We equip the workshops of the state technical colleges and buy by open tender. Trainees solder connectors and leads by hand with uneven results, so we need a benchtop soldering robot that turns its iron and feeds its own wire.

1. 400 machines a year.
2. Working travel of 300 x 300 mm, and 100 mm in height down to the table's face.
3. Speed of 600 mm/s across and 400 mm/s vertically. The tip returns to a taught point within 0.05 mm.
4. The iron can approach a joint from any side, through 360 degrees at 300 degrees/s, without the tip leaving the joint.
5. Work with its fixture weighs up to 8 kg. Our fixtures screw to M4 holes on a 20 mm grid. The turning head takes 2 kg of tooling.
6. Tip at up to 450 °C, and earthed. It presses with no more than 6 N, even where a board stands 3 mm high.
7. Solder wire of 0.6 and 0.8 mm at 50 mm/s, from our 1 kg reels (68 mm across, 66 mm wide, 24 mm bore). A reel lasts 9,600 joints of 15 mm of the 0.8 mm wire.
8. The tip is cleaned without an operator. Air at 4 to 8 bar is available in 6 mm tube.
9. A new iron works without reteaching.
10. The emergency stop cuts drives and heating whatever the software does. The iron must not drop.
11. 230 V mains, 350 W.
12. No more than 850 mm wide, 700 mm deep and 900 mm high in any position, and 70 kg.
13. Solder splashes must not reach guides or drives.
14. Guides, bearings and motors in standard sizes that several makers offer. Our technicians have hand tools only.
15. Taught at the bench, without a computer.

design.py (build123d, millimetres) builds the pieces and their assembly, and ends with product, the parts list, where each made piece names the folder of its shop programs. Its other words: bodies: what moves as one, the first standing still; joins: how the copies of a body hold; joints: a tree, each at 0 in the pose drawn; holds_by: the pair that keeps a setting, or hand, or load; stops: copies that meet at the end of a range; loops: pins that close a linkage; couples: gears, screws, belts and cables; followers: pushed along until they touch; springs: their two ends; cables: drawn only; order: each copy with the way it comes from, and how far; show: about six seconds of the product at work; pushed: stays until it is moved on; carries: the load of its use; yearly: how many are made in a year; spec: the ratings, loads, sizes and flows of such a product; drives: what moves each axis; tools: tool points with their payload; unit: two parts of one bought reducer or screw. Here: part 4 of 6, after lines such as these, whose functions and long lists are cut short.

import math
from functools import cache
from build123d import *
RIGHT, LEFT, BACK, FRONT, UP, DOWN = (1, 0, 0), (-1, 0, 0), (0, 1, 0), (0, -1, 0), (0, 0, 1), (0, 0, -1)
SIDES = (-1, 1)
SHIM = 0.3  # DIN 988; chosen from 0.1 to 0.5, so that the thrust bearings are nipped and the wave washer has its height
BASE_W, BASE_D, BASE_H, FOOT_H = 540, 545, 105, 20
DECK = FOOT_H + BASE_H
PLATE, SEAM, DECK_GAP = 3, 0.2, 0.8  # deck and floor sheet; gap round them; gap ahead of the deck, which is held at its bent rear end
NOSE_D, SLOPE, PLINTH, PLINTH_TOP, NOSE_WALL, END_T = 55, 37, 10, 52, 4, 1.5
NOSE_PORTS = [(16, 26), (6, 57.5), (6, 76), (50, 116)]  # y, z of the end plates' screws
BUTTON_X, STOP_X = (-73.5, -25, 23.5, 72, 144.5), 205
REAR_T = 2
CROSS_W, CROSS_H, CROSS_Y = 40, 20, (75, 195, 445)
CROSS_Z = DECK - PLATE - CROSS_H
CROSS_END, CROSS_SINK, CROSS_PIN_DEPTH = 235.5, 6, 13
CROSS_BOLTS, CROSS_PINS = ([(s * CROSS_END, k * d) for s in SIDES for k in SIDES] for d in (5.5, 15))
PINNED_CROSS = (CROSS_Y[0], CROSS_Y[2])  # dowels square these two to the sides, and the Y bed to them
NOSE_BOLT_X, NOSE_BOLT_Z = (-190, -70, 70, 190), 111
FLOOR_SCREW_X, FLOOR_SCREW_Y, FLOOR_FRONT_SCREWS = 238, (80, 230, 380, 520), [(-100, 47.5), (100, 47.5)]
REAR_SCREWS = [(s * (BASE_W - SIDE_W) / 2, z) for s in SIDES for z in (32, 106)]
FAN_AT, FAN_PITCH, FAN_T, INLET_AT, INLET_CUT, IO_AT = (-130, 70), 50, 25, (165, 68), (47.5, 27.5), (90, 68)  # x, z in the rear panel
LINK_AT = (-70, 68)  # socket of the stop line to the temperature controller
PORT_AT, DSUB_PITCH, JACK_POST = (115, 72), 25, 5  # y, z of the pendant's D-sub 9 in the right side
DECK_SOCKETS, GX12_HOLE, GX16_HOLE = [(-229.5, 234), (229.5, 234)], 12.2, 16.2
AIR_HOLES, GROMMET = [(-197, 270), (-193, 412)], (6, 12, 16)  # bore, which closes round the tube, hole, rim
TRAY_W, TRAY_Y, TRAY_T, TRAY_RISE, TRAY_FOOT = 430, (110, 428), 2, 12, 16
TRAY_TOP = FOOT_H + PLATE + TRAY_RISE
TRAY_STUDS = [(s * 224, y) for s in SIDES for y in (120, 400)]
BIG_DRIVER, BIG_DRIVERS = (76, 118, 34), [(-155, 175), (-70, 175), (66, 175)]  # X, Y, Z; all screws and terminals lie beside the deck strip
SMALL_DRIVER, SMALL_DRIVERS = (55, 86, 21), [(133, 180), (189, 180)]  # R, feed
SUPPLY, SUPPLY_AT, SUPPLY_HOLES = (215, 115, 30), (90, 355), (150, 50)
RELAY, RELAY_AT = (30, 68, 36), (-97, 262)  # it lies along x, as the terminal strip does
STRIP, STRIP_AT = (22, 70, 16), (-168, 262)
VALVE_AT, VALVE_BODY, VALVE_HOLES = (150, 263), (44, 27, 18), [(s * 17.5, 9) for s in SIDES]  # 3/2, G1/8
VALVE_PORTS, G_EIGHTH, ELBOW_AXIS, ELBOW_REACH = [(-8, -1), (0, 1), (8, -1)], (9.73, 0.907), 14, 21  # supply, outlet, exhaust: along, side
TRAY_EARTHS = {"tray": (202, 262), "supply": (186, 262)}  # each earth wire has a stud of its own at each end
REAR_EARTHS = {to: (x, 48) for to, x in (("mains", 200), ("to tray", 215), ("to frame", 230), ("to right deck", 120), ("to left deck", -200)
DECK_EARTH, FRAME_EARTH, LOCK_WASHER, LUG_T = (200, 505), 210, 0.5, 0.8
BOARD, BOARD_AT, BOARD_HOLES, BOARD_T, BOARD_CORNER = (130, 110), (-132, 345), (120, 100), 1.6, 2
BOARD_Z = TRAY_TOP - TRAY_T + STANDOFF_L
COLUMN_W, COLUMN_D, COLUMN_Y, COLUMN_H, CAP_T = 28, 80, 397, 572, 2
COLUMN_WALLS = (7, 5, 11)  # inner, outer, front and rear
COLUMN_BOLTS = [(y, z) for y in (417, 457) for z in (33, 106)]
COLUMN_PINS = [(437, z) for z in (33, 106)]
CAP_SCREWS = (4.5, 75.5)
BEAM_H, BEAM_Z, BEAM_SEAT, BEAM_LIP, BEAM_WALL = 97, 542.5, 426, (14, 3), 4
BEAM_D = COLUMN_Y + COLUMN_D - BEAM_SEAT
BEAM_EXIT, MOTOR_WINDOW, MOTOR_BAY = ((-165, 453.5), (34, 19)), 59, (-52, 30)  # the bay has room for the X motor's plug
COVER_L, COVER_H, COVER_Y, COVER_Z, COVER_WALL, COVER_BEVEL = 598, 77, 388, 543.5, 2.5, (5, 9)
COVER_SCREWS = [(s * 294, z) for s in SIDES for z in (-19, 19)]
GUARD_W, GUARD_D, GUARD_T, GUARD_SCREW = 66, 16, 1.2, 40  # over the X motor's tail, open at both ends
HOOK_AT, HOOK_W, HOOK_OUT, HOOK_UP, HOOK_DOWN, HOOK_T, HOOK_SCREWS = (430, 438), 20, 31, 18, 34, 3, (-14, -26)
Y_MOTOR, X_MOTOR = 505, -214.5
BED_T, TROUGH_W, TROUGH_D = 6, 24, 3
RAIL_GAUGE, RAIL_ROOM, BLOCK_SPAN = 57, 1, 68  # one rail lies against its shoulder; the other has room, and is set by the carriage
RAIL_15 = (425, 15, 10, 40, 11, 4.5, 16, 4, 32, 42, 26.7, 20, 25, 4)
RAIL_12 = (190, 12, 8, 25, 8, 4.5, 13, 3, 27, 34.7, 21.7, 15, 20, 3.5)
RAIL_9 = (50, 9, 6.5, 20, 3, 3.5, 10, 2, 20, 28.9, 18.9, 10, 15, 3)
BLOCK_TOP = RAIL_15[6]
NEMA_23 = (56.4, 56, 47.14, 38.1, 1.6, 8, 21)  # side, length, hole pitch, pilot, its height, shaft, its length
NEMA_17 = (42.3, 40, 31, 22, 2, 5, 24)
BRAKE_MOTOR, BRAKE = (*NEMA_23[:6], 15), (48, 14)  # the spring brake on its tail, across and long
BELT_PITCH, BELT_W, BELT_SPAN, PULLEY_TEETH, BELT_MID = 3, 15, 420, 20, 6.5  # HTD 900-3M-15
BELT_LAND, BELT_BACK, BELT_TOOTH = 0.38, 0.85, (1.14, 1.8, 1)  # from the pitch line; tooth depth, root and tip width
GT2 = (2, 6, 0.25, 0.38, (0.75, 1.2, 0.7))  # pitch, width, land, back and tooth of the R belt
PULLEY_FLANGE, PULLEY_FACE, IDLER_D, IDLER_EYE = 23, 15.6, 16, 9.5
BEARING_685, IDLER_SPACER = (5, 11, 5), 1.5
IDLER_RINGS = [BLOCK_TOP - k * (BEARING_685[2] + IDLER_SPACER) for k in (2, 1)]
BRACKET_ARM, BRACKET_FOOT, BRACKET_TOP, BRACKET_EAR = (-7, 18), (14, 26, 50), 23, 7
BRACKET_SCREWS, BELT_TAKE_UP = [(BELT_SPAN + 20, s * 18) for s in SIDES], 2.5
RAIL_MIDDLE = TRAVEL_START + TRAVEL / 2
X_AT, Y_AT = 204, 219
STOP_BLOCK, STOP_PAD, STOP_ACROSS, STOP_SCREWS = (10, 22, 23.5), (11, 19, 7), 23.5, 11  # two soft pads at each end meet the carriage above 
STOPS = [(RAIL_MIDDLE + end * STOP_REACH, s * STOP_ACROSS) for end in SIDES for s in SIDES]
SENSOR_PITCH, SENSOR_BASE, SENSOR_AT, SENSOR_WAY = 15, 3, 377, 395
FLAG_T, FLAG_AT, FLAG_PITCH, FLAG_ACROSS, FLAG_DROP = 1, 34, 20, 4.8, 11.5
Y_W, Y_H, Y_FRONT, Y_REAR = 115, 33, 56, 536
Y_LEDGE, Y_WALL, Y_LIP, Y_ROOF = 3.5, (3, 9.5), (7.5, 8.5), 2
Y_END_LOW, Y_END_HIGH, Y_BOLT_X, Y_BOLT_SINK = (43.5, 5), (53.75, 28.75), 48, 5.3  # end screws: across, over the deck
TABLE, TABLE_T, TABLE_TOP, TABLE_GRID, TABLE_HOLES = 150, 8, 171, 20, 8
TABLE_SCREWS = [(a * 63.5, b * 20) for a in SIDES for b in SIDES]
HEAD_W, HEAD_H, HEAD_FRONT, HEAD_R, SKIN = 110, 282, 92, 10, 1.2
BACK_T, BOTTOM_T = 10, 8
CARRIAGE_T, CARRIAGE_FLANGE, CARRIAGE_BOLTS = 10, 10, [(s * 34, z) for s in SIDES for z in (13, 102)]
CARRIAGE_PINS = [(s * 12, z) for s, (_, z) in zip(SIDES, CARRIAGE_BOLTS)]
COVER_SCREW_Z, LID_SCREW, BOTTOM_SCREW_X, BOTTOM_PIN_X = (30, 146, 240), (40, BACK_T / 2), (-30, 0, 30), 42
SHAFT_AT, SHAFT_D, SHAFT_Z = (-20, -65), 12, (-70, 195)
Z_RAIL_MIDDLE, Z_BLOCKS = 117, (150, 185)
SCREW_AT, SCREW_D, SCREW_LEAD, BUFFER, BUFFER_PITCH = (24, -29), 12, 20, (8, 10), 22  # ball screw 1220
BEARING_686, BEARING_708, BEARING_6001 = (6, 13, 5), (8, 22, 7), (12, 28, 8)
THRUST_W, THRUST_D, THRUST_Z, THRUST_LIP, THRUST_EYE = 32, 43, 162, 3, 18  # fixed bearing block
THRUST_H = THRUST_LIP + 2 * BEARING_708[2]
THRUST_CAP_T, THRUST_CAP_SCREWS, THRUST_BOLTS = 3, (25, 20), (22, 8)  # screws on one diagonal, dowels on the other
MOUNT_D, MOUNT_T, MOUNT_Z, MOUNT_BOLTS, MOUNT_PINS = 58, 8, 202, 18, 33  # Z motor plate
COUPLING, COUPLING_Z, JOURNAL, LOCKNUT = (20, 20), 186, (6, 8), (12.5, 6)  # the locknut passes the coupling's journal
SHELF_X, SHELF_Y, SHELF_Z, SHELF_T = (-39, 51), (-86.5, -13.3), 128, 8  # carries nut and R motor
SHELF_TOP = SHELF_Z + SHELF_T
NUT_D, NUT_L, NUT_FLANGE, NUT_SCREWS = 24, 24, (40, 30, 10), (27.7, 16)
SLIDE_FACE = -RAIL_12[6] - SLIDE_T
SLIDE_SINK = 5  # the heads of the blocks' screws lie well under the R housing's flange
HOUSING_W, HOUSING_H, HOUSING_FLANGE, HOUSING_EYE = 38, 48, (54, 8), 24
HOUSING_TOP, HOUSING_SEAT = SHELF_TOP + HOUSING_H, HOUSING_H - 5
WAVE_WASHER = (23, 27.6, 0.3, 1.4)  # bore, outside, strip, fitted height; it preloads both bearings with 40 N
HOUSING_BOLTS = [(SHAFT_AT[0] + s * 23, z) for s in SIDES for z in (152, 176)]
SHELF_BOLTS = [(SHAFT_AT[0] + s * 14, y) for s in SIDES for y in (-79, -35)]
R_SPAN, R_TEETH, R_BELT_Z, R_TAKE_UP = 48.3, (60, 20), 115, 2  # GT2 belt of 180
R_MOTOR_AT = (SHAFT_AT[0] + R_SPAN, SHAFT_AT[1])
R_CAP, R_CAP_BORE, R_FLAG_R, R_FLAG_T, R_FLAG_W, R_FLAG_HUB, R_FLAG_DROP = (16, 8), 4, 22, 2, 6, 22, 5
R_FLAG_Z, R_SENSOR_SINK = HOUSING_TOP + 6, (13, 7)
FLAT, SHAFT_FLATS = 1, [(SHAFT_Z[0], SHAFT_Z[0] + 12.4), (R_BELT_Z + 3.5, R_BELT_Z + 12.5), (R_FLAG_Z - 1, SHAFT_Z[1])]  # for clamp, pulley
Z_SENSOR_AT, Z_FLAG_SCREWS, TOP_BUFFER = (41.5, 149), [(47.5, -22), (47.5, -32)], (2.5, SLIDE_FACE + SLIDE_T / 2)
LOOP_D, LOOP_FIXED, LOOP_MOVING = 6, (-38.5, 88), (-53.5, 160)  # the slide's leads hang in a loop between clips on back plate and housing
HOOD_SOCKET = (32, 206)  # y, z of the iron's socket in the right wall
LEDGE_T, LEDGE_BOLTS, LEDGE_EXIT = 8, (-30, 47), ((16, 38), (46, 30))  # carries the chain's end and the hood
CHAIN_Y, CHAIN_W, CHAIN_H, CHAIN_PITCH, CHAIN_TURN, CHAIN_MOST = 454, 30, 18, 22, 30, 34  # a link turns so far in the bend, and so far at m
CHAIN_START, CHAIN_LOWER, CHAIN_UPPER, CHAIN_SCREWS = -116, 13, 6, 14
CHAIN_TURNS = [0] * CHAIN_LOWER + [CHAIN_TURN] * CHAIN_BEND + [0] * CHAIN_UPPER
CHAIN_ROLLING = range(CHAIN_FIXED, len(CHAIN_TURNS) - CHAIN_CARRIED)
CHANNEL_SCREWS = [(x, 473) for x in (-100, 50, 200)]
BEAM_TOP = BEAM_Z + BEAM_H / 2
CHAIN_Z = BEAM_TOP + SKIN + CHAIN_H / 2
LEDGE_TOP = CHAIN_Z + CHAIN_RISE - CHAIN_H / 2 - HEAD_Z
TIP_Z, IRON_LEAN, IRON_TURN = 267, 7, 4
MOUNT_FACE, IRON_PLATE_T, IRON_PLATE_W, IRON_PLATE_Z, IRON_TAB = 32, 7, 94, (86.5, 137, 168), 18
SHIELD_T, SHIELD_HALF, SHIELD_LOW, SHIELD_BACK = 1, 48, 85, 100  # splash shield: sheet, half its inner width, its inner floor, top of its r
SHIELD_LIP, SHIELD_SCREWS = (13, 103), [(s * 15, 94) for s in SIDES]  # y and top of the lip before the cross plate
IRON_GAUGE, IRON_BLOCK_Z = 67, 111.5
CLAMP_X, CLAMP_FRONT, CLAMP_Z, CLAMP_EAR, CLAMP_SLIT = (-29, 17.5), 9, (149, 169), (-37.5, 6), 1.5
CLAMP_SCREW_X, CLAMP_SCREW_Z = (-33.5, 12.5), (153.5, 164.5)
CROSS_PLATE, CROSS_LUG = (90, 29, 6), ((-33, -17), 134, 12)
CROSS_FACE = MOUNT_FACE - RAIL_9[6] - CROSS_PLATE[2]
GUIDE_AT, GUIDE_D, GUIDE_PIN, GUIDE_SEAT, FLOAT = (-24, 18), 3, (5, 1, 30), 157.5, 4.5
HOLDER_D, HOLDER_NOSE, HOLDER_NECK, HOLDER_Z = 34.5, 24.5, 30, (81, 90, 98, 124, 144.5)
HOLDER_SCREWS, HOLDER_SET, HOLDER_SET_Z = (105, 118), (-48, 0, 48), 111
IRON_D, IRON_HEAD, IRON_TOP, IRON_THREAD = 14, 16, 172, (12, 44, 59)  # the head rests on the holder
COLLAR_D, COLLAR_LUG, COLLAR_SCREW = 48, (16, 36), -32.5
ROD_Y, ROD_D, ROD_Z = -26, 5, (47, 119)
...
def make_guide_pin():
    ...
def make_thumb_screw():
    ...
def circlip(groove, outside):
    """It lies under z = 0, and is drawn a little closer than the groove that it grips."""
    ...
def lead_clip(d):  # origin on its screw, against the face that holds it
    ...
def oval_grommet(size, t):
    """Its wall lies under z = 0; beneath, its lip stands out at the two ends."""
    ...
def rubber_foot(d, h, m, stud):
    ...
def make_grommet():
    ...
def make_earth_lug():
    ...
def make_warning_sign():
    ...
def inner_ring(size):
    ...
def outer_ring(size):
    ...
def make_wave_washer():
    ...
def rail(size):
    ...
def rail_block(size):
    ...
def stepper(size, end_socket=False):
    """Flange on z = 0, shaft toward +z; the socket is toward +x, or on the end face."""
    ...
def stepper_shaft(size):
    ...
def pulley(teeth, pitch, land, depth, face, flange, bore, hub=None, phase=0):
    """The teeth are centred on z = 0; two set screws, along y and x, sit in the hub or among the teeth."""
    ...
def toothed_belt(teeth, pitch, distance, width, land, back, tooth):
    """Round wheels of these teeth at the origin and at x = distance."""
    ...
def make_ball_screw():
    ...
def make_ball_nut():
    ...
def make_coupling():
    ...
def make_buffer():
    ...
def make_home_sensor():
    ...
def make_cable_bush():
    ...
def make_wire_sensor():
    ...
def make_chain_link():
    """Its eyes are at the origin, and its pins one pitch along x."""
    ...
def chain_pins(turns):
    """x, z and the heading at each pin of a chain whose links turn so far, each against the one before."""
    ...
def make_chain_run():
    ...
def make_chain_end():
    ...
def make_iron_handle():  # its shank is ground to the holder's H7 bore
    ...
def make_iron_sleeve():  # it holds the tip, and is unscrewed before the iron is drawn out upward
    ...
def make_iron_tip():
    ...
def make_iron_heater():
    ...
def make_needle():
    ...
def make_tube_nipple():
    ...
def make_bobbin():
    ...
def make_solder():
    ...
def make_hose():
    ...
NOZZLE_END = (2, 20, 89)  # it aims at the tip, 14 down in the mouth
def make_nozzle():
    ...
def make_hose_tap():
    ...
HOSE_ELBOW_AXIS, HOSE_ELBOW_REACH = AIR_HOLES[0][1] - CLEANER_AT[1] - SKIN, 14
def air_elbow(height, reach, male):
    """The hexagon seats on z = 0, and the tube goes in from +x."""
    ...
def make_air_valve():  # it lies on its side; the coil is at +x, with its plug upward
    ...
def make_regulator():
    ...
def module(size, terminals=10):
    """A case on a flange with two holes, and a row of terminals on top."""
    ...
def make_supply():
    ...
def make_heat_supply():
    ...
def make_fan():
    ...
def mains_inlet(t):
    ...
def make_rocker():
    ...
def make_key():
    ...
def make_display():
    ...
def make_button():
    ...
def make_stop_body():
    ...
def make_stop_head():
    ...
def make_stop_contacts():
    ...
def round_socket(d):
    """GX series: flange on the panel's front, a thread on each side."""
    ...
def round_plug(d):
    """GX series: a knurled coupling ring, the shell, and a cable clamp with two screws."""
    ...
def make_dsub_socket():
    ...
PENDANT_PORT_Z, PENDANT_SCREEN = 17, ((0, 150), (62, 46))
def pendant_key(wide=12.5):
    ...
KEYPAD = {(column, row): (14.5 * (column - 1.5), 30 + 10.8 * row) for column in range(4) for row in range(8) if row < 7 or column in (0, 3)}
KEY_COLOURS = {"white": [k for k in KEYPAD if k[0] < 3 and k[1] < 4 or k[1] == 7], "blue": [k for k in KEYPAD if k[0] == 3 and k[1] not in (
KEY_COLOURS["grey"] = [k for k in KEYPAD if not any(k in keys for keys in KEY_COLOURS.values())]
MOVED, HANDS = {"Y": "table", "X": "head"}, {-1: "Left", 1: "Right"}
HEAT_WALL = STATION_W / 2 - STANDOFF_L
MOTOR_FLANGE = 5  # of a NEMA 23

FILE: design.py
def axis_screws(a):
    axis, carriage, moved = AXES[a], CARRIAGES[a], MOVED[a]
    return [
        (f"{a} motor", "Cap", 4, 10, "frame", axis, on_z(-BED_T - MOTOR_FLANGE, grid(NEMA_23[2], NEMA_23[2])), DOWN),
        (f"{a} pulley", "Set", 3, 4, f"{a} rotor", axis, [(0, NEMA_23[5] / 2 - 0.5 + 4, BELT_MID)], BACK),
        (f"{a} pulley", "Set", 3, 3, f"{a} rotor", axis, [(NEMA_23[5] / 2 + 3, 0, BELT_MID)], RIGHT),
        (f"{a} rails", "Cap", 3, 10, "frame", axis, on_z(RAIL_15[2] - RAIL_15[5], AXIS_RAIL_SCREWS), UP),
        (f"{a} sensor", "Pan", 3, 6, "frame", axis, on_z(SENSOR_BASE - TROUGH_D, AXIS_SENSOR_SCREWS), UP),
        (f"{a} idler", "Cap", 5, 20, "frame", axis, [(BELT_SPAN, 0, IDLER_RINGS[0])], DOWN),
        (f"{a} bracket", "Cap", 4, 12, "frame", axis, on_z(BRACKET_EAR, BRACKET_SCREWS), UP),
        (f"{a} stops", "Cap", 4, 25, "frame", axis, on_z(STOP_GRIP, AXIS_STOP_SCREWS), UP),
        (f"{a} flag", "Pan", 3, 6, moved, carriage, on_z(BLOCK_TOP - FLAG_T, AXIS_FLAG_SCREWS), DOWN),
        (f"{a} carriage", "Cap", 3, 8, moved, carriage, on_z(BLOCK_TOP + BLOCK_GRIP, AXIS_BLOCK_SCREWS), UP),
        (f"{a} carriage", "Cap", 3, 12, moved, carriage, on_z(BLOCK_TOP + BLOCK_GRIP, AXIS_JAW_SCREWS), UP),
    ]


def side_screws(s):
    out, side, end = (s, 0, 0), s * BASE_W / 2, Y_REAR if s > 0 else Y_FRONT
    return [
        ("front end plates", "Pan", 4, 10, "frame", WORLD, on_x(side, NOSE_PORTS), out),
        (f"{HANDS[s]} column", "Cap", 8, 20, "frame", WORLD, on_x(side + s * COLUMN_WALLS[0], COLUMN_BOLTS), out),
        (f"{HANDS[s]} beam end", "Cap", 6, 20, "frame", WORLD, on_x(side + s * COLUMN_WALLS[0], BEAM_BOLT_PLACES), out),
        ("column caps", "Pan", 3, 6, "frame", WORLD, [(side + s * COLUMN_W / 2, COLUMN_Y + y, FOOT_H + COLUMN_H + CAP_T) for y in CAP_SCREWS], UP),
        ("Y end plates", "Pan", 4, 8, "frame", WORLD, [(k * Y_END_LOW[0], end, DECK + Y_END_LOW[1]) for k in SIDES], (0, s, 0)),
        ("Y end plates", "Pan", 3, 8, "frame", WORLD, [(k * Y_END_HIGH[0], end, DECK + Y_END_HIGH[1]) for k in SIDES], (0, s, 0)),
        ("head cover", "Pan", 3, 8, "head", HEAD, [(s * HEAD_W / 2, BACK_T / 2, z) for z in (COVER_SCREW_Z if s < 0 else COVER_SCREW_Z[:1])], out),
        ("hood", "Pan", 3, 6, "head", HEAD, on_x(s * HEAD_W / 2, HOOD_HOLES), out),
    ]


R_PULLEY_FACE, R_HUBS = GT2[1] + 1, (25, 16)
R_SLANT = math.degrees(math.asin((R_TEETH[0] - R_TEETH[1]) * GT2[0] / (2 * math.pi * R_SPAN)))
R_MESH = ((90 - R_SLANT) % (360 / R_TEETH[0]) + 180, (90 - R_SLANT + 360 * R_SPAN * math.cos(math.radians(R_SLANT)) / (R_TEETH[1] * GT2[0])) % (360 / R_TEETH[1]) + 180)
R_CLOCKED = (180 + IRON_TURN, R_MESH[1])  # a set screw of each pulley stands on its shaft's flat
R_PULLEYS = [HEAD * Pos(*at, R_BELT_Z) * Rot(0, 0, angle) for at, angle in zip((SHAFT_AT, R_MOTOR_AT), R_CLOCKED)]
ON_SHAFT = HEAD * Pos(*SHAFT_AT, 0) * Rot(0, 0, IRON_TURN)
R_MOTOR = HEAD * Pos(*R_MOTOR_AT, SHELF_TOP)
Z_MOTOR = HEAD * Pos(*SCREW_AT, MOUNT_Z + MOUNT_T) * Rot(0, 180, 0)
FEED_MOTOR = FEEDER * facing((-ROLLER_D / 2, SPOOL_PLATE_T, 0), FRONT)
BIG_MOTORS = [Y_AXIS * Pos(0, 0, -BED_T), X_AXIS * Pos(0, 0, -BED_T) * Rot(0, 0, 180)]
SMALL_MOTORS = {"R": R_MOTOR * Rot(0, 180, 0), "feed": FEED_MOTOR * Rot(0, 0, 90)}
# The earth studs, pressed in before coating and masked: the sheet, the place on its inner face, and its thickness.
EARTHED = {
    **{to: ("Tray", Pos(*at, TRAY_TOP), TRAY_T) for to, at in TRAY_EARTHS.items()},
    **{to: ("Rear panel", facing((x, BASE_D - REAR_T, z), FRONT), REAR_T) for to, (x, z) in REAR_EARTHS.items()},
    **{f"{hand.lower()} deck": (f"{hand} deck", facing((s * DECK_EARTH[0], DECK_EARTH[1], DECK - PLATE), DOWN), PLATE) for s, hand in HANDS.items()},
    **{to: ("Station shell", STATION * Pos(*at, STATION_T), STATION_T) for to, at in STATION_EARTHS.items()},
    "lid": ("Station lid", STATION * facing((STATION_T - STATION_W / 2, *LID_EARTH), RIGHT), STATION_T),
    "face": ("Station face", STATION * facing((FACE_EARTH[0], STATION_T, FACE_EARTH[1]), BACK), STATION_T),
}
EARTH_POINTS = [place for _, place, _ in EARTHED.values()] + [facing((FRAME_EARTH, CROSS_Y[2], CROSS_Z), DOWN)]
STUD_OF = {"Tray": "Earth stud", "Rear panel": "Earth stud", "Left deck": "Base stud", "Right deck": "Base stud", "Floor": "Base stud", "Station shell": "Station stud", "Station lid": "Station stud", "Station face": "Face stud"}
STUDS = [(sheet, place * Pos(0, 0, -t)) for sheet, place, t in EARTHED.values()] + [("Floor", Pos(x, y, FOOT_H)) for x, y in TRAY_STUDS]
# The sheet; thread; frame; places on its inner face; the way the nuts' bodies stand.
CLINCHED = [
    ("Tray", 4, WORLD, on_z(TRAY_TOP - TRAY_T, MODULE_SCREWS + SUPPLY_SCREWS), DOWN), ("Tray", 3, WORLD, on_z(TRAY_TOP - TRAY_T, VALVE_SCREWS), DOWN),
    ("Left deck", 4, WORLD, on_z(DECK - PLATE, CLEANER_NUTS), DOWN),
    *[(name, 4, WORLD, on_y(BASE_D - REAR_T - PLATE, DECK_SCREWS[s]), FRONT) for name, s in (("Left deck", -1), ("Right deck", 1))],
    *[(name, 3, STATION, *nuts) for name, rows in (("Station shell", SHELL_NUTS), ("Station lid", LID_NUTS)) for nuts in rows],
]
FAN = facing((FAN_AT[0], BASE_D - REAR_T, FAN_AT[1]), FRONT)
LEAD_CLIP = FEEDER * Pos(-SPOOL_PLATE_W / 2, SPOOL_PLATE_T / 2, CLIP_Z)
LOOP_CLIPS = [HEAD * Pos(LOOP_FIXED[0], 0, LOOP_FIXED[1]) * Rot(0, 0, 90), HEAD * Pos(SHAFT_AT[0] - HOUSING_W / 2, *LOOP_MOVING)]
ROLLERS = [FEEDER * facing((s * ROLLER_D / 2, 0, 0), FRONT) for s in SIDES]
PORT = facing((BASE_W / 2, *PORT_AT), RIGHT)
PORT_PLUG = PORT * Pos(0, 0, 3.5)
CAP_Z, R_SENSOR_Z = R_FLAG_Z + R_FLAG_T, HOUSING_TOP - R_SENSOR_SINK[1]

# What they fasten; kind, thread, length; body; frame; the points under their heads; the way the heads face.
# Set screws, shoulder screws, and the screws of stops, motors and all that moves go in with medium threadlocker.
# The shaft cap's screw pulls against the shaft's circlip: it is tightened to 2 N m and no more.
SCREWS = [
    ("cross members", "Cap", 5, 20, "frame", WORLD, [(x, y + d, CROSS_Z + CROSS_H - CROSS_SINK) for y in CROSS_Y for x, d in CROSS_BOLTS], UP),
    ("front profile", "Cap", 5, 50, "frame", WORLD, [(x, CROSS_Y[0] + CROSS_W / 2, NOSE_BOLT_Z) for x in NOSE_BOLT_X], BACK),
    ("floor", "Pan", 4, 8, "frame", WORLD, on_z(FOOT_H, [(s * FLOOR_SCREW_X, y) for s in SIDES for y in FLOOR_SCREW_Y] + FLOOR_FRONT_SCREWS), DOWN),
    ("frame earth", "Pan", 4, 8, "frame", EARTH_POINTS[-1], [(0, 0, LOCK_WASHER + LUG_T)], UP),
    ("supply", "Pan", 4, 6, "frame", WORLD, on_z(TRAY_TOP, grid(*SUPPLY_HOLES, SUPPLY_AT)), DOWN),
    ("modules", "Pan", 4, 6, "frame", WORLD, on_z(TRAY_TOP + TRAY_T, SUPPLY_SCREWS), UP),
    ("modules", "Pan", 4, 8, "frame", WORLD, on_z(TRAY_TOP + 3, MODULE_SCREWS), UP),
    ("modules", "Cap", 3, 22, "frame", WORLD, on_z(TRAY_TOP + VALVE_BODY[2], VALVE_SCREWS), UP),
    ("motion board", "Pan", 3, 6, "frame", WORLD, on_z(BOARD_Z + BOARD_T, grid(*BOARD_HOLES, BOARD_AT)), UP),
    ("rear panel", "Pan", 4, 10, "frame", WORLD, on_y(BASE_D, REAR_SCREWS), BACK),
    ("deck", "Pan", 4, 8, "frame", WORLD, on_y(BASE_D, DECK_SCREWS[-1] + DECK_SCREWS[1]), BACK),
    ("fan", "Pan", 4, 30, "frame", WORLD, on_y(BASE_D, grid(FAN_PITCH, FAN_PITCH, FAN_AT)), BACK),
    ("Y bed", "Cap", 5, 20, "frame", WORLD, on_z(DECK + BED_T + Y_LEDGE - Y_BOLT_SINK, Y_BOLTS), UP),
    ("table", "Cap", 4, 12, "table", WORLD, [(x, Y_MOTOR - Y_AT + y, TABLE_TOP - 4.2) for x, y in TABLE_SCREWS], UP),
    *axis_screws("Y"), *axis_screws("X"), *side_screws(-1), *side_screws(1),
    ("beam cover", "Pan", 4, 20, "frame", WORLD, [(x, COVER_Y, COVER_Z + z) for x, z in COVER_SCREWS], FRONT),
    ("motor guard", "Pan", 3, 6, "frame", X_AXIS, on_z(-BEAM_D - GUARD_T, GUARD_SCREWS), DOWN),
    ("hook", "Pan", 4, 8, "frame", WORLD, on_x(BASE_W / 2 + COLUMN_W + HOOK_T, HOOK_HOLES), RIGHT),
    ("chain channel", "Pan", 3, 6, "frame", WORLD, on_z(BEAM_TOP + SKIN, CHANNEL_SCREWS), UP),
    ("chain run", "Pan", 3, 8, "frame", WORLD, on_z(BEAM_TOP + SKIN + 2, CHAIN_FIXED_SCREWS), UP),
    ("chain end", "Pan", 3, 8, "head", HEAD, on_z(LEDGE_TOP + 2, CHAIN_HEAD_SCREWS), UP),
    ("back plate", "Cap", 5, 16, "head", HEAD, on_y(5.3, CARRIAGE_BOLTS), FRONT),
    ("chain ledge", "Cap", 4, 12, "head", HEAD, on_y(4.2, LEDGE_SCREWS), FRONT),
    ("head cover", "Pan", 3, 8, "head", HEAD, on_z(HEAD_H, [LID_SCREW]), UP),
    *[(f"{body} clip", "Pan", 3, 6, body, place, [(-2, 0, 0)], LEFT) for body, place in zip(("head", "slide"), LOOP_CLIPS)],
    ("Z rail", "Cap", 3, 8, "head", HEAD, on_y(RAIL_12[5] - RAIL_12[2], Z_RAIL_SCREWS), FRONT),
    ("Z sensor", "Pan", 3, 8, "head", HEAD, on_y(-SENSOR_BASE, Z_SENSOR_SCREWS), FRONT),
    ("top buffer", "Countersunk", 3, 12, "head", HEAD, [(*TOP_BUFFER, MOUNT_Z + MOUNT_T)], UP),
    ("bottom plate", "Cap", 4, 20, "head", HEAD, on_y(BACK_T, BOTTOM_SCREWS), BACK),
    ("bush and buffers", "Pan", 3, 8, "head", HEAD, on_z(0, BUSH_HOLES), DOWN),
    ("bush and buffers", "Pan", 3, 12, "head", HEAD, on_z(0, BUFFERS), DOWN),

    ("thrust block", "Cap", 4, 20, "head", HEAD, on_y(BACK_T, THRUST_SCREWS), BACK),
    ("thrust cap", "Cap", 3, 10, "head", HEAD, on_z(THRUST_Z + THRUST_H + THRUST_CAP_T, grid(*THRUST_CAP_SCREWS, SCREW_AT)), UP),
    ("Z motor plate", "Cap", 4, 16, "head", HEAD, on_y(BACK_T, MOUNT_SCREWS), BACK),
    ("Z motor", "Cap", 4, 12, "head", HEAD, on_z(MOUNT_Z + MOUNT_T + MOTOR_FLANGE, grid(NEMA_23[2], NEMA_23[2], SCREW_AT)), UP),
    ("Z slide", "Cap", 3, 6, "slide", HEAD, on_y(SLIDE_FACE + SLIDE_SINK, Z_BLOCK_SCREWS), FRONT),
    ("R housing", "Cap", 4, 16, "slide", HEAD, on_y(SLIDE_FACE - HOUSING_FLANGE[1], HOUSING_BOLTS), FRONT),
    ("Z shelf", "Cap", 4, 16, "slide", HEAD, on_z(SHELF_Z, SHELF_BOLTS), DOWN),
    ("ball nut", "Cap", 4, 16, "slide", HEAD, on_z(SHELF_Z - NUT_FLANGE[2], grid(*NUT_SCREWS, SCREW_AT)), DOWN),
    ("Z flag", "Pan", 3, 6, "slide", HEAD, on_z(SHELF_TOP + FLAG_T, Z_FLAG_SCREWS), UP),
    ("R sensor", "Pan", 3, 8, "slide", HEAD, on_z(R_SENSOR_Z + SENSOR_BASE, R_SENSOR_SCREWS), UP),
    ("R motor", "Cap", 3, 12, "slide", HEAD, on_z(SHELF_Z, grid(NEMA_17[2], NEMA_17[2], R_MOTOR_AT)), DOWN),
    *[("shaft pulley", "Set", 3, 6, "spindle", R_PULLEYS[0] * Rot(0, 0, angle), [(0, SHAFT_D / 2 - flat + 6, R_PULLEY_FACE / 2 + 4.5)], BACK) for angle, flat in ((0, FLAT), (-90, 0))],
    *[("R motor pulley", "Set", 3, 5, "R rotor", R_PULLEYS[1] * Rot(0, 0, angle), [(0, NEMA_17[5] / 2 - flat + 5, R_PULLEY_FACE / 2 + 4.5)], BACK) for angle, flat in ((0, 0.5), (-90, 0))],
    ("shaft cap", "Cap", 5, 12, "spindle", HEAD, [(*SHAFT_AT, CAP_Z + R_CAP[1])], UP),
    ("iron rails", "Cap", 3, 8, "spindle", IRON, on_y(MOUNT_FACE - RAIL_9[2] + RAIL_9[5], IRON_RAIL_SCREWS), FRONT),
    ("shaft clamp", "Cap", 4, 12, "spindle", IRON, [(CLAMP_SCREW_X[0], MOUNT_FACE - CLAMP_EAR[1], z) for z in CLAMP_SCREW_Z], FRONT),
    ("clamp on the shaft", "Cap", 4, 30, "spindle", IRON, [(CLAMP_SCREW_X[1], CLAMP_FRONT, z) for z in CLAMP_SCREW_Z], FRONT),
    ("splash shield", "Pan", 3, 6, "spindle", IRON, on_y(MOUNT_FACE + IRON_PLATE_T + SHIELD_T, SHIELD_SCREWS), BACK),
    ("cross plate", "Cap", 3, 6, "iron", IRON, on_y(CROSS_FACE + 2.5, IRON_BLOCK_SCREWS), FRONT),
    ("iron holder", "Cap", 3, 12, "iron", IRON, [(0, CROSS_REAR, z) for z in HOLDER_SCREWS], BACK),
    ("guide pin", "Set", 3, 5, "iron", IRON, [(GUIDE_AT[0], GUIDE_AT[1] - GUIDE_D / 2 - 5, (CROSS_TOP + CROSS_LUG[1]) / 2)], FRONT),
    *[("iron", "Set", 4, 10, "iron", IRON * Rot(0, 0, angle), [(0, 0.01 - IRON_D / 2 - 10, HOLDER_SET_Z)], FRONT) for angle in HOLDER_SET],
    ("collar", "Set", 4, 8, "iron", IRON, [(0.02 - HOLDER_NECK / 2 - 8, 0, HOLDER_Z[0] + COLLAR_H / 2)], LEFT),
    ("needle rod", "Cap", 3, 16, "iron", IRON, [(COLLAR_LUG[0] / 2, COLLAR_SCREW, HOLDER_Z[0] + COLLAR_H / 2)], RIGHT),
    ("rod clamp", "Cap", 3, 8, "iron", IRON, [(ROD_D / 2 + 8, ROD_Y, LINK_Z[1])], RIGHT),
    ("needle link", "Cap", 2.5, 8, "iron", IRON, [(LINK_X, ROD_Y - SWIVEL / 2 - LINK_T, z) for z in LINK_Z], FRONT),
    ("feeder bracket", "Pan", 4, 12, "head", HEAD, on_x(HEAD_W / 2 + ARM_T, ARM_SCREWS), RIGHT),
    ("spool plate", "Cap", 4, 10, "head", FEEDER, on_y(SPOOL_PLATE_T + ARM_T, FEEDER_BOLTS), BACK),
    ("lead clip", "Pan", 3, 6, "head", LEAD_CLIP, [(-2, 0, 0)], LEFT),
    ("feed motor", "Cap", 3, 8, "head", FEEDER, on_y(3.2, FEED_MOTOR_SCREWS), FRONT),
    ("drive roller", "Set", 3, 3, "feed rotor", ROLLERS[0], [(0, NEMA_17[5] / 2 - 0.5 + 3, ROLLER_SET)], BACK),
    ("lid and floor", "Countersunk", 3, 12, "head", FEEDER, on_y(SPOOL_PLATE_T, RIB_SCREWS), BACK),
    ("feeder box", "Pan", 3, 10, "head", FEEDER, on_z(BOX_Z[1] + LID_T, LID_SCREWS), UP),
    ("wire sensor", "Countersunk", 3, 8, "head", FEEDER, [(WIRE_SENSOR_SCREW, WIRE_Y, BOX_Z[1] + LID_T)], UP),
    ("spindle", "Cap", 6, 16, "head", FEEDER, [(0, SPOOL_PLATE_T, SPINDLE_Z)], BACK),
    ("keeper", "Cap", 6, 25, "head", FEEDER, [(0, -SPINDLE_L - KEEPER_L, SPINDLE_Z)], FRONT),
    ("cleaner", "Pan", 4, 6, "frame", CLEANER, on_z(SKIN, CLEANER_SCREWS), UP),
    ("regulator", "Pan", 3, 6, "frame", CLEANER, on_y(CLEANER_D - SKIN, REGULATOR_SCREWS), FRONT),
    ("heater electrics", "Pan", 3, 6, "frame", STATION, on_x(HEAT_WALL - BOARD_T, STATION_POSTS), LEFT),
    ("station lid", "Pan", 3, 5, "frame", STATION, on_z(STATION_H, STATION_LID_SCREWS), UP),
    ("station face", "Pan", 3, 5, "frame", STATION, on_y(0, STATION_FACE_SCREWS), FRONT),
    ("station hanger", "Pan", 3, 6, "frame", WORLD, on_x(-BASE_W / 2 - COLUMN_W, HANGER_SCREWS), RIGHT),
    ("station", "Pan", 4, 8, "frame", WORLD, on_x(-BASE_W / 2 - COLUMN_W - HANGER_T, HANGER_BOLTS), LEFT),
]

# What they locate; diameter, length, depth pressed in; body; frame; the points where they enter; the way they stand out; the piece that grips them.
DOWELS = [
    *[("cross members", *CROSS_DOWEL, "frame", WORLD, [(x, y + d, CROSS_Z) for y in PINNED_CROSS for x, d in CROSS_PINS if x * s > 0], UP, f"{hand} side-1") for s, hand in HANDS.items()],
    *[("columns", *COLUMN_DOWEL, "frame", WORLD, on_x(s * BASE_W / 2, COLUMN_PINS), (s, 0, 0), f"{hand} side-1") for s, hand in HANDS.items()],
    *[("Y bed", *BED_DOWEL, "frame", WORLD, on_z(CROSS_Z + CROSS_H, [at]), UP, member) for at, member in zip(Y_PINS, ("Front cross member-1", "Cross member-2"))],
    *[("beam", *BEAM_DOWEL, "frame", WORLD, on_x(s * BASE_W / 2, BEAM_PIN_PLACES), (s, 0, 0), "Beam-1") for s in SIDES],
    ("back plate", *CARRIAGE_DOWEL, "head", HEAD, on_y(BACK_T, CARRIAGE_PINS), FRONT, "X carriage-1"),
    *[(piece, *HEAD_DOWEL, "head", HEAD, on_y(0, points), BACK, f"{piece}-1") for piece, points in (("Thrust block", THRUST_PINS), ("Bottom plate", BOTTOM_PINS), ("Z motor plate", MOUNT_DOWELS))],
    ("R stop", *DOG_DOWEL, "slide", HEAD, on_z(HOUSING_TOP, DOG_PINS), UP, "R housing-1"),
    ("shaft clamp", *CLAMP_DOWEL, "spindle", IRON, [CLAMP_PIN_AT], RIGHT, "Shaft clamp-1"),
]


def dowels(*size):
    return [row[5] * facing(p, row[7]) * Pos(0, 0, -row[3]) * dowel(*size) for row in DOWELS if row[1:3] == size for p in row[6]]


def studs(piece):
    return [place * make_stud() for sheet, place in STUDS if STUD_OF[sheet] == piece]


def screws(*size):
    """Every screw of that kind, thread and length, in its place."""
    return [row[5] * facing(p, row[7]) * screw(*size) for row in SCREWS if row[1:4] == size for p in row[6]]


def clinch_nuts(m):
    return [place * facing(p, way) * clinch_nut(m) for _, size, place, points, way in CLINCHED if size == m for p in points]


def both(place=Location()):
    """That place on the Y axis and on the X axis."""
    return [AXES[a] * place for a in "YX"]


def carried(place=Location()):
    return [CARRIAGES[a] * place for a in "YX"]


STANDOFFS = [Pos(x, y, TRAY_TOP - TRAY_T) for x, y in grid(*BOARD_HOLES, BOARD_AT)] + [STATION * facing(p, LEFT) for p in on_x(STATION_W / 2, STATION_POSTS)]
INLETS = [facing((INLET_AT[0], BASE_D, INLET_AT[1]), BACK), STATION * facing((STATION_INLET[0], STATION_D, STATION_INLET[1]), BACK)]
GX16 = [facing((IO_AT[0], BASE_D, IO_AT[1]), BACK), STATION * facing((STATION_SOCKET[0], STATION_D, STATION_SOCKET[1]), BACK)]
GX12 = [Pos(x, y, DECK) for x, y in DECK_SOCKETS]
LINKS = [facing((LINK_AT[0], BASE_D, LINK_AT[1]), BACK), STATION * facing((STATION_LINK[0], STATION_D, STATION_LINK[1]), BACK)]
IRON_SOCKET = HEAD * facing((HEAD_W / 2, *HOOD_SOCKET), RIGHT)
CHAIN_LINKS = [Pos(CHAIN_START + x, CHAIN_Y, CHAIN_Z + z) * Rot(0, -angle, 0) for x, z, angle in chain_pins(CHAIN_TURNS)]
BUTTONS, STOP = [PANEL * Pos(x, 0, 0) for x in BUTTON_X], PANEL * Pos(STOP_X, 0, 0)
KEYS = [STATION * facing((x, 0, KEY_Z), FRONT) for x in KEY_X]
IRON_RAILS = [IRON * facing((s * IRON_GAUGE / 2, MOUNT_FACE, IRON_BLOCK_Z), FRONT, UP) for s in SIDES]
IDLER_BEARINGS = [AXES[a] * Pos(BELT_SPAN, 0, h) for a in "YX" for h in IDLER_RINGS]
THRUST_BEARINGS = [HEAD * Pos(*SCREW_AT, THRUST_Z + THRUST_LIP + k * BEARING_708[2]) for k in range(2)]
SHAFT_BEARINGS = [HEAD * Pos(*SHAFT_AT, z) for z in (SHELF_TOP, SHELF_TOP + HOUSING_SEAT - BEARING_6001[2])]
TAIL_BEARING = HEAD * Pos(*SCREW_AT, BOTTOM_T - BEARING_686[2])
SENSORS = [*both(Pos(SENSOR_AT, 0, -TROUGH_D)), HEAD * facing((Z_SENSOR_AT[0], 0, Z_SENSOR_AT[1]), FRONT, UP), HEAD * Pos(SHAFT_AT[0], SHAFT_AT[1] + R_FLAG_R, R_SENSOR_Z)]
STOP_PLACES = [AXES[a] * Pos(x, y, 0) * Rot(0, 0, 180 * (x > RAIL_MIDDLE)) for a in "YX" for x, y in STOPS]
VALVE_ELBOWS = [VALVE * facing((x, s * VALVE_BODY[1] / 2, VALVE_BODY[2] / 2), (0, s, 0), UP) for x, s in VALVE_PORTS[:2]]
HOSE_ELBOW = CLEANER * facing((HOSE_ROOT[0], SKIN, HOSE_ROOT[1]), BACK, DOWN)
GUIDES = [FEEDER * Pos(0, WIRE_Y, 0) * Rot(0, angle, 0) for angle in (0, 180)]
SPOOL_AT = FEEDER * facing((0, (SPOOL[1] - SPINDLE_L) / 2, SPINDLE_Z - (SPOOL[2] - SPINDLE_D) / 2), FRONT)
NEEDLE = IRON * facing((0, ROD_Y, NEEDLE_Z), NEEDLE_WAY)
NOZZLE_WAY = tuple((Vector(NOZZLE_END) - Vector(HOSE[-1])).normalized())
PENDANT_PORT = PENDANT * facing((0, 0, PENDANT_PORT_Z + 0.1), FRONT)
KEYPAD_PLACES = {colour: [PENDANT * Pos(*KEYPAD[k], PENDANT_H) for k in keys] for colour, keys in KEY_COLOURS.items()}

if __name__ == "__main__":
    end_plate, cross_bar, column_cap, y_end_plate = make_front_end_plate(), make_cross_member(), make_column_cap(), make_y_end_plate()
    idler_bracket, idler, jaw, backing, axis_flag = make_idler_bracket(), make_idler(), make_belt_jaw(), make_belt_backing(), make_axis_flag()
    stop_block, stop_pad, gear, tray_end, earth_lug = make_stop_block(), make_stop_pad(), make_feed_gear(), make_tray_end(), make_earth_lug()
    big_motor, big_shaft, small_shaft = stepper(NEMA_23), stepper_shaft(NEMA_23), stepper_shaft(NEMA_17)
    rail_15, block_15, block_12, rail_9, block_9 = rail(RAIL_15), rail_block(RAIL_15), rail_block(RAIL_12), rail(RAIL_9), rail_block(RAIL_9)
    axis_pulley = pulley(PULLEY_TEETH, BELT_PITCH, BELT_LAND, 1.2, PULLEY_FACE, PULLEY_FLANGE, NEMA_23[5])
    axis_belt = toothed_belt((PULLEY_TEETH, PULLEY_TEETH), BELT_PITCH, BELT_SPAN, BELT_W, BELT_LAND, BELT_BACK, BELT_TOOTH)
    big_driver, small_driver, sensor, button, key, keypad_key = module(BIG_DRIVER), module(SMALL_DRIVER), make_home_sensor(), make_button(), make_key(), pendant_key()
    foot, small_foot, buffer = rubber_foot(38, FOOT_H, 8, 14), rubber_foot(10, 6, 3, 5), make_buffer()
    m4_nut = nut(4, 7, 3.2)
    assembly = Compound(children=[
        Pos(-BASE_W / 2, NOSE_D, FOOT_H) * make_left_side(),  # Left side-1
        Pos(BASE_W / 2, NOSE_D, FOOT_H) * make_right_side(),  # Right side-1
        WORLD * make_front_profile(),  # Front profile-1
        *[Pos(x, 0, 0) * end_plate for x in (-BASE_W / 2, BASE_W / 2 - END_T)],  # Front end plate
        Pos(0, CROSS_Y[0], CROSS_Z) * make_front_cross_member(),  # Front cross member-1
        *[Pos(0, y, CROSS_Z) * cross_bar for y in CROSS_Y[1:]],  # Cross member
        Pos(0, 0, FOOT_H) * make_floor(),  # Floor-1
        Pos(0, 0, DECK - PLATE) * make_deck_strip(),  # Deck strip-1
        Pos(0, 0, DECK - PLATE) * make_left_deck(),  # Left deck-1
        Pos(0, 0, DECK - PLATE) * make_right_deck(),  # Right deck-1
        Pos(0, BASE_D - REAR_T, 0) * make_rear_panel(),  # Rear panel-1
        Pos(0, 0, FOOT_H + PLATE) * make_tray(),  # Tray-1
        Pos(*SUPPLY_AT, TRAY_TOP) * make_supply_plate(),  # Supply plate-1
        Pos(*BOARD_AT, BOARD_Z) * make_motion_board(),  # Motion board-1
        Pos(-BASE_W / 2, COLUMN_Y, FOOT_H) * make_left_column(),  # Left column-1
        Pos(BASE_W / 2, COLUMN_Y, FOOT_H) * make_right_column(),  # Right column-1
        *[Pos(s * (BASE_W + COLUMN_W) / 2, COLUMN_Y, FOOT_H + COLUMN_H) * column_cap for s in SIDES],  # Column cap
        X_AXIS * make_beam(),  # Beam-1
        Pos(0, COVER_Y, COVER_Z) * make_beam_cover(),  # Beam cover-1
        X_AXIS * Pos(0, 0, -BEAM_D) * Rot(180, 0, 0) * make_motor_guard(),  # Motor guard-1
        Pos(BASE_W / 2 + COLUMN_W, *HOOK_AT) * make_hook(),  # Hook-1
        Pos(0, 0, BEAM_TOP) * make_chain_channel(),  # Chain channel-1
        Y_AXIS * make_y_bed(),  # Y bed-1
        Y_AXIS * make_y_cover(),  # Y cover-1
        *[Pos(0, y, DECK) * y_end_plate for y in (Y_FRONT, Y_REAR - END_T)],  # Y end plate
        CARRIAGES["Y"] * make_saddle(),  # Saddle-1
        Pos(0, Y_MOTOR - Y_AT, TABLE_TOP - TABLE_T) * make_table(),  # Table-1
        CARRIAGES["X"] * make_x_carriage(),  # X carriage-1
        *[place * idler_bracket for place in both(Pos(BELT_SPAN, 0, 0))],  # Idler bracket
        *[place * idler for place in both(Pos(BELT_SPAN, 0, BELT_MID))],  # Idler
        *[place * jaw for place in carried()],  # Belt jaw
        *[place * backing for place in carried()],  # Belt backing
        *[place * axis_flag for place in carried(Pos(FLAG_AT, 0, BLOCK_TOP))],  # Axis flag
        *[place * stop_block for place in STOP_PLACES],  # Stop block
        *[place * Pos(STOP_BLOCK[0] / 2, 0, STOP_BLOCK[2]) * stop_pad for place in STOP_PLACES],  # Stop pad
        HEAD * make_back_plate(),  # Back plate-1
        HEAD * make_bottom_plate(),  # Bottom plate-1
        HEAD * Pos(*SHAFT_AT, 0) * make_guide_bush(),  # Guide bush-1
        HEAD * Pos(*SCREW_AT, THRUST_Z) * make_thrust_block(),  # Thrust block-1
        HEAD * Pos(*SCREW_AT, THRUST_Z + THRUST_H) * make_thrust_cap(),  # Thrust cap-1
        HEAD * Pos(*SCREW_AT, MOUNT_Z) * make_z_motor_plate(),  # Z motor plate-1
        HEAD * make_z_slide(),  # Z slide-1
        HEAD * Pos(*SHAFT_AT, SHELF_TOP) * make_r_housing(),  # R housing-1
        HEAD * Pos(0, 0, SHELF_Z) * make_z_shelf(),  # Z shelf-1
        ON_SHAFT * Pos(0, 0, SHAFT_Z[0]) * make_shaft(),  # Shaft-1
        HEAD * Pos(*SHAFT_AT, CAP_Z) * make_shaft_cap(),  # Shaft cap-1
        HEAD * Pos(*SHAFT_AT, SHELF_TOP + BEARING_6001[2]) * make_shaft_spacer(),  # Shaft spacer-1
        HEAD * Pos(*SHAFT_AT, SHELF_TOP + HOUSING_SEAT) * make_flag_spacer(),  # Flag spacer-1
        HEAD * Pos(*SHAFT_AT, HOUSING_TOP) * make_stop_dog(),  # Stop dog-1
        ON_SHAFT * Pos(0, 0, R_FLAG_Z) * make_r_flag(),  # R flag-1
        HEAD * Pos(0, 0, SHELF_TOP) * make_z_flag(),  # Z flag-1
        HEAD * make_head_cover(),  # Head cover-1
        HEAD * Pos(0, 0, HEAD_H - SKIN) * make_head_lid(),  # Head lid-1
        HEAD * Pos(0, -HEAD_FRONT, 60) * make_warning_sign(),  # Warning sign-1

        HEAD * Pos(0, 0, LEDGE_TOP - LEDGE_T) * make_chain_ledge(),  # Chain ledge-1
        HEAD * make_hood(),  # Hood-1
        IRON * make_shaft_clamp(),  # Shaft clamp-1
        IRON * Pos(0, MOUNT_FACE, 0) * make_mount_plate(),  # Mount plate-1
        IRON * make_splash_shield(),  # Splash shield-1
        IRON * make_cross_plate(),  # Cross plate-1
        IRON * Pos(*GUIDE_AT, GUIDE_SEAT) * make_guide_pin(),  # Guide pin-1
        IRON * Pos(*GUIDE_AT, CROSS_LUG[1]) * make_float_spring(),  # Float spring-1
        IRON * make_iron_holder(),  # Iron holder-1
        IRON * Pos(0, 0, HOLDER_Z[0]) * make_collar(),  # Collar-1
        IRON * Pos(0, ROD_Y, ROD_Z[0]) * make_needle_rod(),  # Needle rod-1
        IRON * Pos(0, ROD_Y, 0) * make_rod_clamp(),  # Rod clamp-1
        IRON * Pos(0, ROD_Y, NEEDLE_Z) * make_needle_clamp(),  # Needle clamp-1
        IRON * Pos(LINK_X, ROD_Y - SWIVEL / 2, 0) * make_needle_link(),  # Needle link-1
        FEEDER * make_feeder_bracket(),  # Feeder bracket-1
        FEEDER * make_spool_plate(),  # Spool plate-1
        FEEDER * facing((0, 0, SPINDLE_Z), FRONT) * make_spindle(),  # Spindle-1
        FEEDER * facing((0, -SPINDLE_L, SPINDLE_Z), FRONT) * make_spool_keeper(),  # Spool keeper-1
        FEEDER * make_feeder_box(),  # Feeder box-1
        FEEDER * Pos(0, 0, BOX_Z[1]) * make_feeder_lid(),  # Feeder lid-1
        FEEDER * Pos(0, 0, BOX_Z[0]) * Rot(0, 180, 0) * make_feeder_floor(),  # Feeder floor-1
        FEEDER * Pos(0, BOX_FRONT - BOX_D + PANE[2], 0) * make_window(),  # Window-1
        ROLLERS[0] * make_drive_roller(),  # Drive roller-1
        ROLLERS[1] * make_pinch_roller(),  # Pinch roller-1
        *[place * Pos(0, 0, ROLLER_STEPS[1] - GEAR_W) * Rot(0, 0, k * 180 / GEAR_TEETH) * gear for k, place in enumerate(ROLLERS)],  # Feed gear
        FEEDER * Pos(ROLLER_D / 2, 0, 0) * make_lever(),  # Lever-1
        FEEDER * facing((PINCH_SEAT, PINCH_Y, 0), RIGHT) * make_pinch_spring(),  # Pinch spring-1
        FEEDER * facing((0, PINCH_Y, 0), RIGHT) * make_pinch_screw(),  # Pinch screw-1
        GUIDES[0] * make_inlet_guide(),  # Inlet guide-1
        GUIDES[1] * make_outlet_guide(),  # Outlet guide-1
        CLEANER * make_cleaner_body(),  # Cleaner body-1
        CLEANER * Pos(-CLEANER_W / 2, 0, 0) * make_cleaner_left_side(),  # Cleaner left side-1
        CLEANER * Pos(CLEANER_W / 2 - SKIN, 0, 0) * make_cleaner_right_side(),  # Cleaner right side-1
        CLEANER * Pos(0, SKIN, BAFFLE_Z) * Rot(-BAFFLE_SLOPE, 0, 0) * make_baffle(),  # Baffle-1
        CLEANER * make_dross_tray(),  # Dross tray-1
        *[CLEANER * Pos(x, 0, 0) * tray_end for x in (DROSS_X[0], DROSS_X[1] - SKIN)],  # Tray end
        STATION * make_station_shell(),  # Station shell-1
        STATION * make_station_lid(),  # Station lid-1
        STATION * make_station_face(),  # Station face-1
        Pos(-BASE_W / 2 - COLUMN_W - HANGER_T, 0, 0) * make_station_hanger(),  # Station hanger-1
        STATION * facing((HEAT_WALL, *HEAT_BOARD_AT), LEFT) * make_heater_board(),  # Heater board-1
        *[place * big_motor for place in BIG_MOTORS],  # Axis motor
        *[place * big_shaft for place in both(Pos(0, 0, -BED_T))],  # Axis motor shaft
        Z_MOTOR * stepper(BRAKE_MOTOR),  # Brake motor-1
        Z_MOTOR * stepper_shaft(BRAKE_MOTOR),  # Brake motor shaft-1
        SMALL_MOTORS["R"] * stepper(NEMA_17, end_socket=True),  # R motor-1
        R_MOTOR * Rot(0, 0, R_MESH[1]) * Rot(0, 180, 0) * small_shaft,  # R motor shaft-1
        SMALL_MOTORS["feed"] * stepper(NEMA_17),  # Small motor-1
        FEED_MOTOR * small_shaft,  # Small motor shaft-1
        *[AXES[a] * Pos(RAIL_MIDDLE, s * RAIL_GAUGE / 2, 0) * rail_15 for a in "YX" for s in SIDES],  # Axis rail
        *[CARRIAGES[a] * Pos(x, y, 0) * block_15 for a in "YX" for x, y in AXIS_BLOCKS],  # Axis block
        HEAD * facing((SHAFT_AT[0], 0, Z_RAIL_MIDDLE), FRONT, UP) * rail(RAIL_12),  # Z rail-1
        *[HEAD * facing((SHAFT_AT[0], 0, z), FRONT, UP) * block_12 for z in Z_BLOCKS],  # Z block
        *[place * rail_9 for place in IRON_RAILS],  # Iron rail
        *[place * block_9 for place in IRON_RAILS],  # Iron block
        *[place * axis_pulley for place in both(Pos(0, 0, BELT_MID))],  # Axis pulley
        *[place * axis_belt for place in both(Pos(0, 0, BELT_MID))],  # Axis belt
        R_PULLEYS[0] * pulley(R_TEETH[0], GT2[0], GT2[2], 0.8, R_PULLEY_FACE, 42, SHAFT_D, R_HUBS[0], R_MESH[0] - R_CLOCKED[0]),  # Shaft pulley-1
        R_PULLEYS[1] * pulley(R_TEETH[1], GT2[0], GT2[2], 0.8, R_PULLEY_FACE, 16, NEMA_17[5], R_HUBS[1]),  # R motor pulley-1
        HEAD * Pos(*SHAFT_AT, R_BELT_Z) * toothed_belt(R_TEETH, GT2[0], R_SPAN, *GT2[1:]),  # R belt-1
        *[place * inner_ring(BEARING_685) for place in IDLER_BEARINGS],  # Idler inner ring
        *[place * outer_ring(BEARING_685) for place in IDLER_BEARINGS],  # Idler outer ring
        *[place * Pos(0, 0, BEARING_685[2]) * ring(5.1, 7, IDLER_SPACER) for place in IDLER_BEARINGS],  # Idler spacer
        *[place * inner_ring(BEARING_708) for place in THRUST_BEARINGS],  # Thrust inner ring
        *[place * outer_ring(BEARING_708) for place in THRUST_BEARINGS],  # Thrust outer ring
        TAIL_BEARING * inner_ring(BEARING_686),  # Tail inner ring-1
        TAIL_BEARING * outer_ring(BEARING_686),  # Tail outer ring-1
        *[place * inner_ring(BEARING_6001) for place in SHAFT_BEARINGS],  # Shaft inner ring
        *[place * outer_ring(BEARING_6001) for place in SHAFT_BEARINGS],  # Shaft outer ring
        THRUST_BEARINGS[0] * Pos(0, 0, -SHIM) * ring(16, BEARING_708[1], SHIM),  # Thrust shim-1
        HEAD * Pos(*SHAFT_AT, SHELF_TOP + HOUSING_SEAT) * make_wave_washer(),  # Wave washer-1
        HEAD * Pos(*SHAFT_AT, SHELF_TOP + HOUSING_SEAT + WAVE_WASHER[3]) * ring(20, BEARING_6001[1], SHIM),  # Shaft shim-1
        HEAD * Pos(*SHAFT_AT, SHELF_TOP) * circlip(CLIP_GROOVE, 15.5),  # Circlip-1
        *[place * Pos(0, 0, z) * circlip(GUIDE_GROOVE, 10.6) for place, z in zip(GUIDES, (INLET_CLIP, OUTLET_CLIP))],  # Guide circlip
        HEAD * Pos(*SCREW_AT, 0) * make_ball_screw(),  # Ball screw-1
        HEAD * Pos(*SCREW_AT, SHELF_Z) * make_ball_nut(),  # Ball nut-1
        HEAD * Pos(*SCREW_AT, THRUST_Z + THRUST_H) * nut(8, *LOCKNUT),  # Locknut-1
        HEAD * Pos(*SCREW_AT, COUPLING_Z) * make_coupling(),  # Coupling-1
        *[HEAD * facing(p, way) * buffer for p, way in [*[(p, UP) for p in on_z(BOTTOM_T, BUFFERS)], ((*TOP_BUFFER, MOUNT_Z), DOWN)]],  # Buffer
        *[place * sensor for place in SENSORS],  # Home sensor
        FEEDER * Pos(0, WIRE_Y, BOX_Z[1]) * make_wire_sensor(),  # Wire sensor-1
        FEEDER * facing(*on_y(0, [WIRE_SENSOR_WAY]), BACK) * make_cable_bush(),  # Cable bush-1
        LEAD_CLIP * lead_clip(LEAD_D),  # Lead clip-1
        *[place * lead_clip(LOOP_D) for place in LOOP_CLIPS],  # Loop clip
        Pos(*BEAM_EXIT[0], BEAM_TOP) * oval_grommet(BEAM_EXIT[1], BEAM_WALL),  # Beam grommet-1
        HEAD * Pos(*LEDGE_EXIT[0], LEDGE_TOP) * oval_grommet(LEDGE_EXIT[1], LEDGE_T),  # Ledge grommet-1
        CHAIN_LINKS[0] * make_chain_run(),  # Chain run-1
        *[CHAIN_LINKS[k] * make_chain_link() for k in CHAIN_ROLLING],  # Chain link
        CHAIN_LINKS[CHAIN_ROLLING.stop] * make_chain_end(),  # Chain end-1
        IRON * make_iron_handle(),  # Iron handle-1
        IRON * make_iron_sleeve(),  # Iron sleeve-1
        IRON * make_iron_heater(),  # Iron heater-1
        IRON * make_iron_tip(),  # Iron tip-1
        NEEDLE * make_needle(),  # Needle-1
        GUIDES[1] * make_tube_nipple(),  # Tube nipple-1
        IRON * facing((NEEDLE_D / 2 + 8, ROD_Y, NEEDLE_Z), RIGHT) * make_thumb_screw(),  # Thumb screw-1
        FEEDER * facing((ROLLER_D / 2, 0, LEVER_ARM), FRONT) * shoulder_screw(*PIVOT),  # Lever pivot-1
        ROLLERS[1] * Pos(0, 0, LEVER_T) * shoulder_screw(*AXLE),  # Roller axle-1
        SPOOL_AT * make_bobbin(),  # Bobbin-1
        SPOOL_AT * make_solder(),  # Solder-1
        CLEANER * make_hose(),  # Hose-1
        CLEANER * facing(HOSE[-1], NOZZLE_WAY) * make_nozzle(),  # Nozzle-1
        CLEANER * Pos(HOSE[HOSE_TAP]) * Pos(7, 0, 0) * make_hose_tap(),  # Hose tap-1
        HOSE_ELBOW * air_elbow(HOSE_ELBOW_AXIS, HOSE_ELBOW_REACH, False),  # Hose elbow-1
        CLEANER * Pos(0, CLEANER_D, 0) * make_regulator(),  # Regulator-1
        VALVE * make_air_valve(),  # Air valve-1
        *[place * air_elbow(ELBOW_AXIS, ELBOW_REACH, True) for place in VALVE_ELBOWS],  # Valve elbow
        *[Pos(x, y, TRAY_TOP) * big_driver for x, y in BIG_DRIVERS],  # Axis driver
        *[Pos(x, y, TRAY_TOP) * small_driver for x, y in SMALL_DRIVERS],  # Small driver
        Pos(*RELAY_AT, TRAY_TOP) * Rot(0, 0, -90) * module(RELAY),  # Stop relay-1
        Pos(*STRIP_AT, TRAY_TOP) * Rot(0, 0, -90) * module(STRIP),  # Terminal strip-1
        Pos(*SUPPLY_AT, TRAY_TOP + TRAY_T) * Rot(0, 0, 180) * make_supply(),  # Power supply-1
        *[place * ring(4.3, 8, LOCK_WASHER) for place in EARTH_POINTS],  # Lock washer
        *[place * Pos(0, 0, LOCK_WASHER) * earth_lug for place in EARTH_POINTS],  # Earth lug
        *[place * Pos(0, 0, LOCK_WASHER + LUG_T) * m4_nut for place in EARTH_POINTS[:-1]],  # Earth nut
        *[Pos(x, y, FOOT_H + PLATE + TRAY_T) * m4_nut for x, y in TRAY_STUDS],  # Tray nut
        *[FAN * Pos(x, y, FAN_T) * m4_nut for x, y in grid(FAN_PITCH, FAN_PITCH)],  # Fan nut
        *studs("Earth stud"),  # Earth stud
        *studs("Base stud"),  # Base stud
        *studs("Station stud"),  # Station stud
        *studs("Face stud"),  # Face stud
        *clinch_nuts(3),  # Clinch nut M3
        *clinch_nuts(4),  # Clinch nut M4
        *[Pos(x, y, DECK) * make_grommet() for x, y in AIR_HOLES],  # Grommet
        FAN * make_fan(),  # Fan-1
        INLETS[0] * mains_inlet(REAR_T),  # Mains inlet-1
        INLETS[1] * mains_inlet(STATION_T),  # Station inlet-1
        STATION * facing((HEAT_WALL, *HEAT_SUPPLY_AT), LEFT) * make_heat_supply(),  # Heater supply-1
        STATION * facing((ROCKER_AT[0], 0, ROCKER_AT[1]), FRONT) * make_rocker(),  # Rocker switch-1
        STATION * facing((0, 0, DISPLAY_Z), FRONT) * make_display(),  # Display-1
        *[place * key for place in KEYS],  # Station key
        *[place * Pos(0, 0, -STATION_T - 2) * nut(8, 10, 2) for place in KEYS],  # Key nut
        *[place * button for place in BUTTONS],  # Panel button
        *[place * Pos(0, 0, -NOSE_WALL - 3) * nut(19, 22, 3) for place in BUTTONS],  # Button nut
        STOP * make_stop_body(),  # Stop body-1
        STOP * make_stop_head(),  # Stop head-1
        STOP * make_stop_contacts(),  # Stop contacts-1
        STOP * Pos(0, 0, -NOSE_WALL - 3) * nut(22, 25, 3),  # Stop nut-1
        *[place * round_socket(12) for place in GX12],  # Deck socket
        *[place * Pos(0, 0, -PLATE - 2) * nut(12, 14, 2) for place in GX12],  # Deck socket nut
        GX12[0] * round_plug(12),  # Deck plug-1
        *[place * round_socket(16) for place in GX16],  # Rear socket
        *[place * Pos(0, 0, -t - 2.5) * nut(16, 19, 2.5) for place, t in zip(GX16, (REAR_T, STATION_T))],  # Rear socket nut
        IRON_SOCKET * round_socket(16),  # Hood socket-1
        IRON_SOCKET * Pos(0, 0, -SKIN - 2.5) * nut(16, 19, 2.5),  # Hood socket nut-1
        *[place * round_plug(16) for place in (GX16[1], IRON_SOCKET)],  # Iron plug
        *[place * round_socket(12) for place in LINKS],  # Link socket
        *[place * Pos(0, 0, -t - 2) * nut(12, 14, 2) for place, t in zip(LINKS, (REAR_T, STATION_T))],  # Link socket nut
        *[place * round_plug(12) for place in LINKS],  # Link plug
        PORT * make_dsub_socket(),  # Pendant socket-1
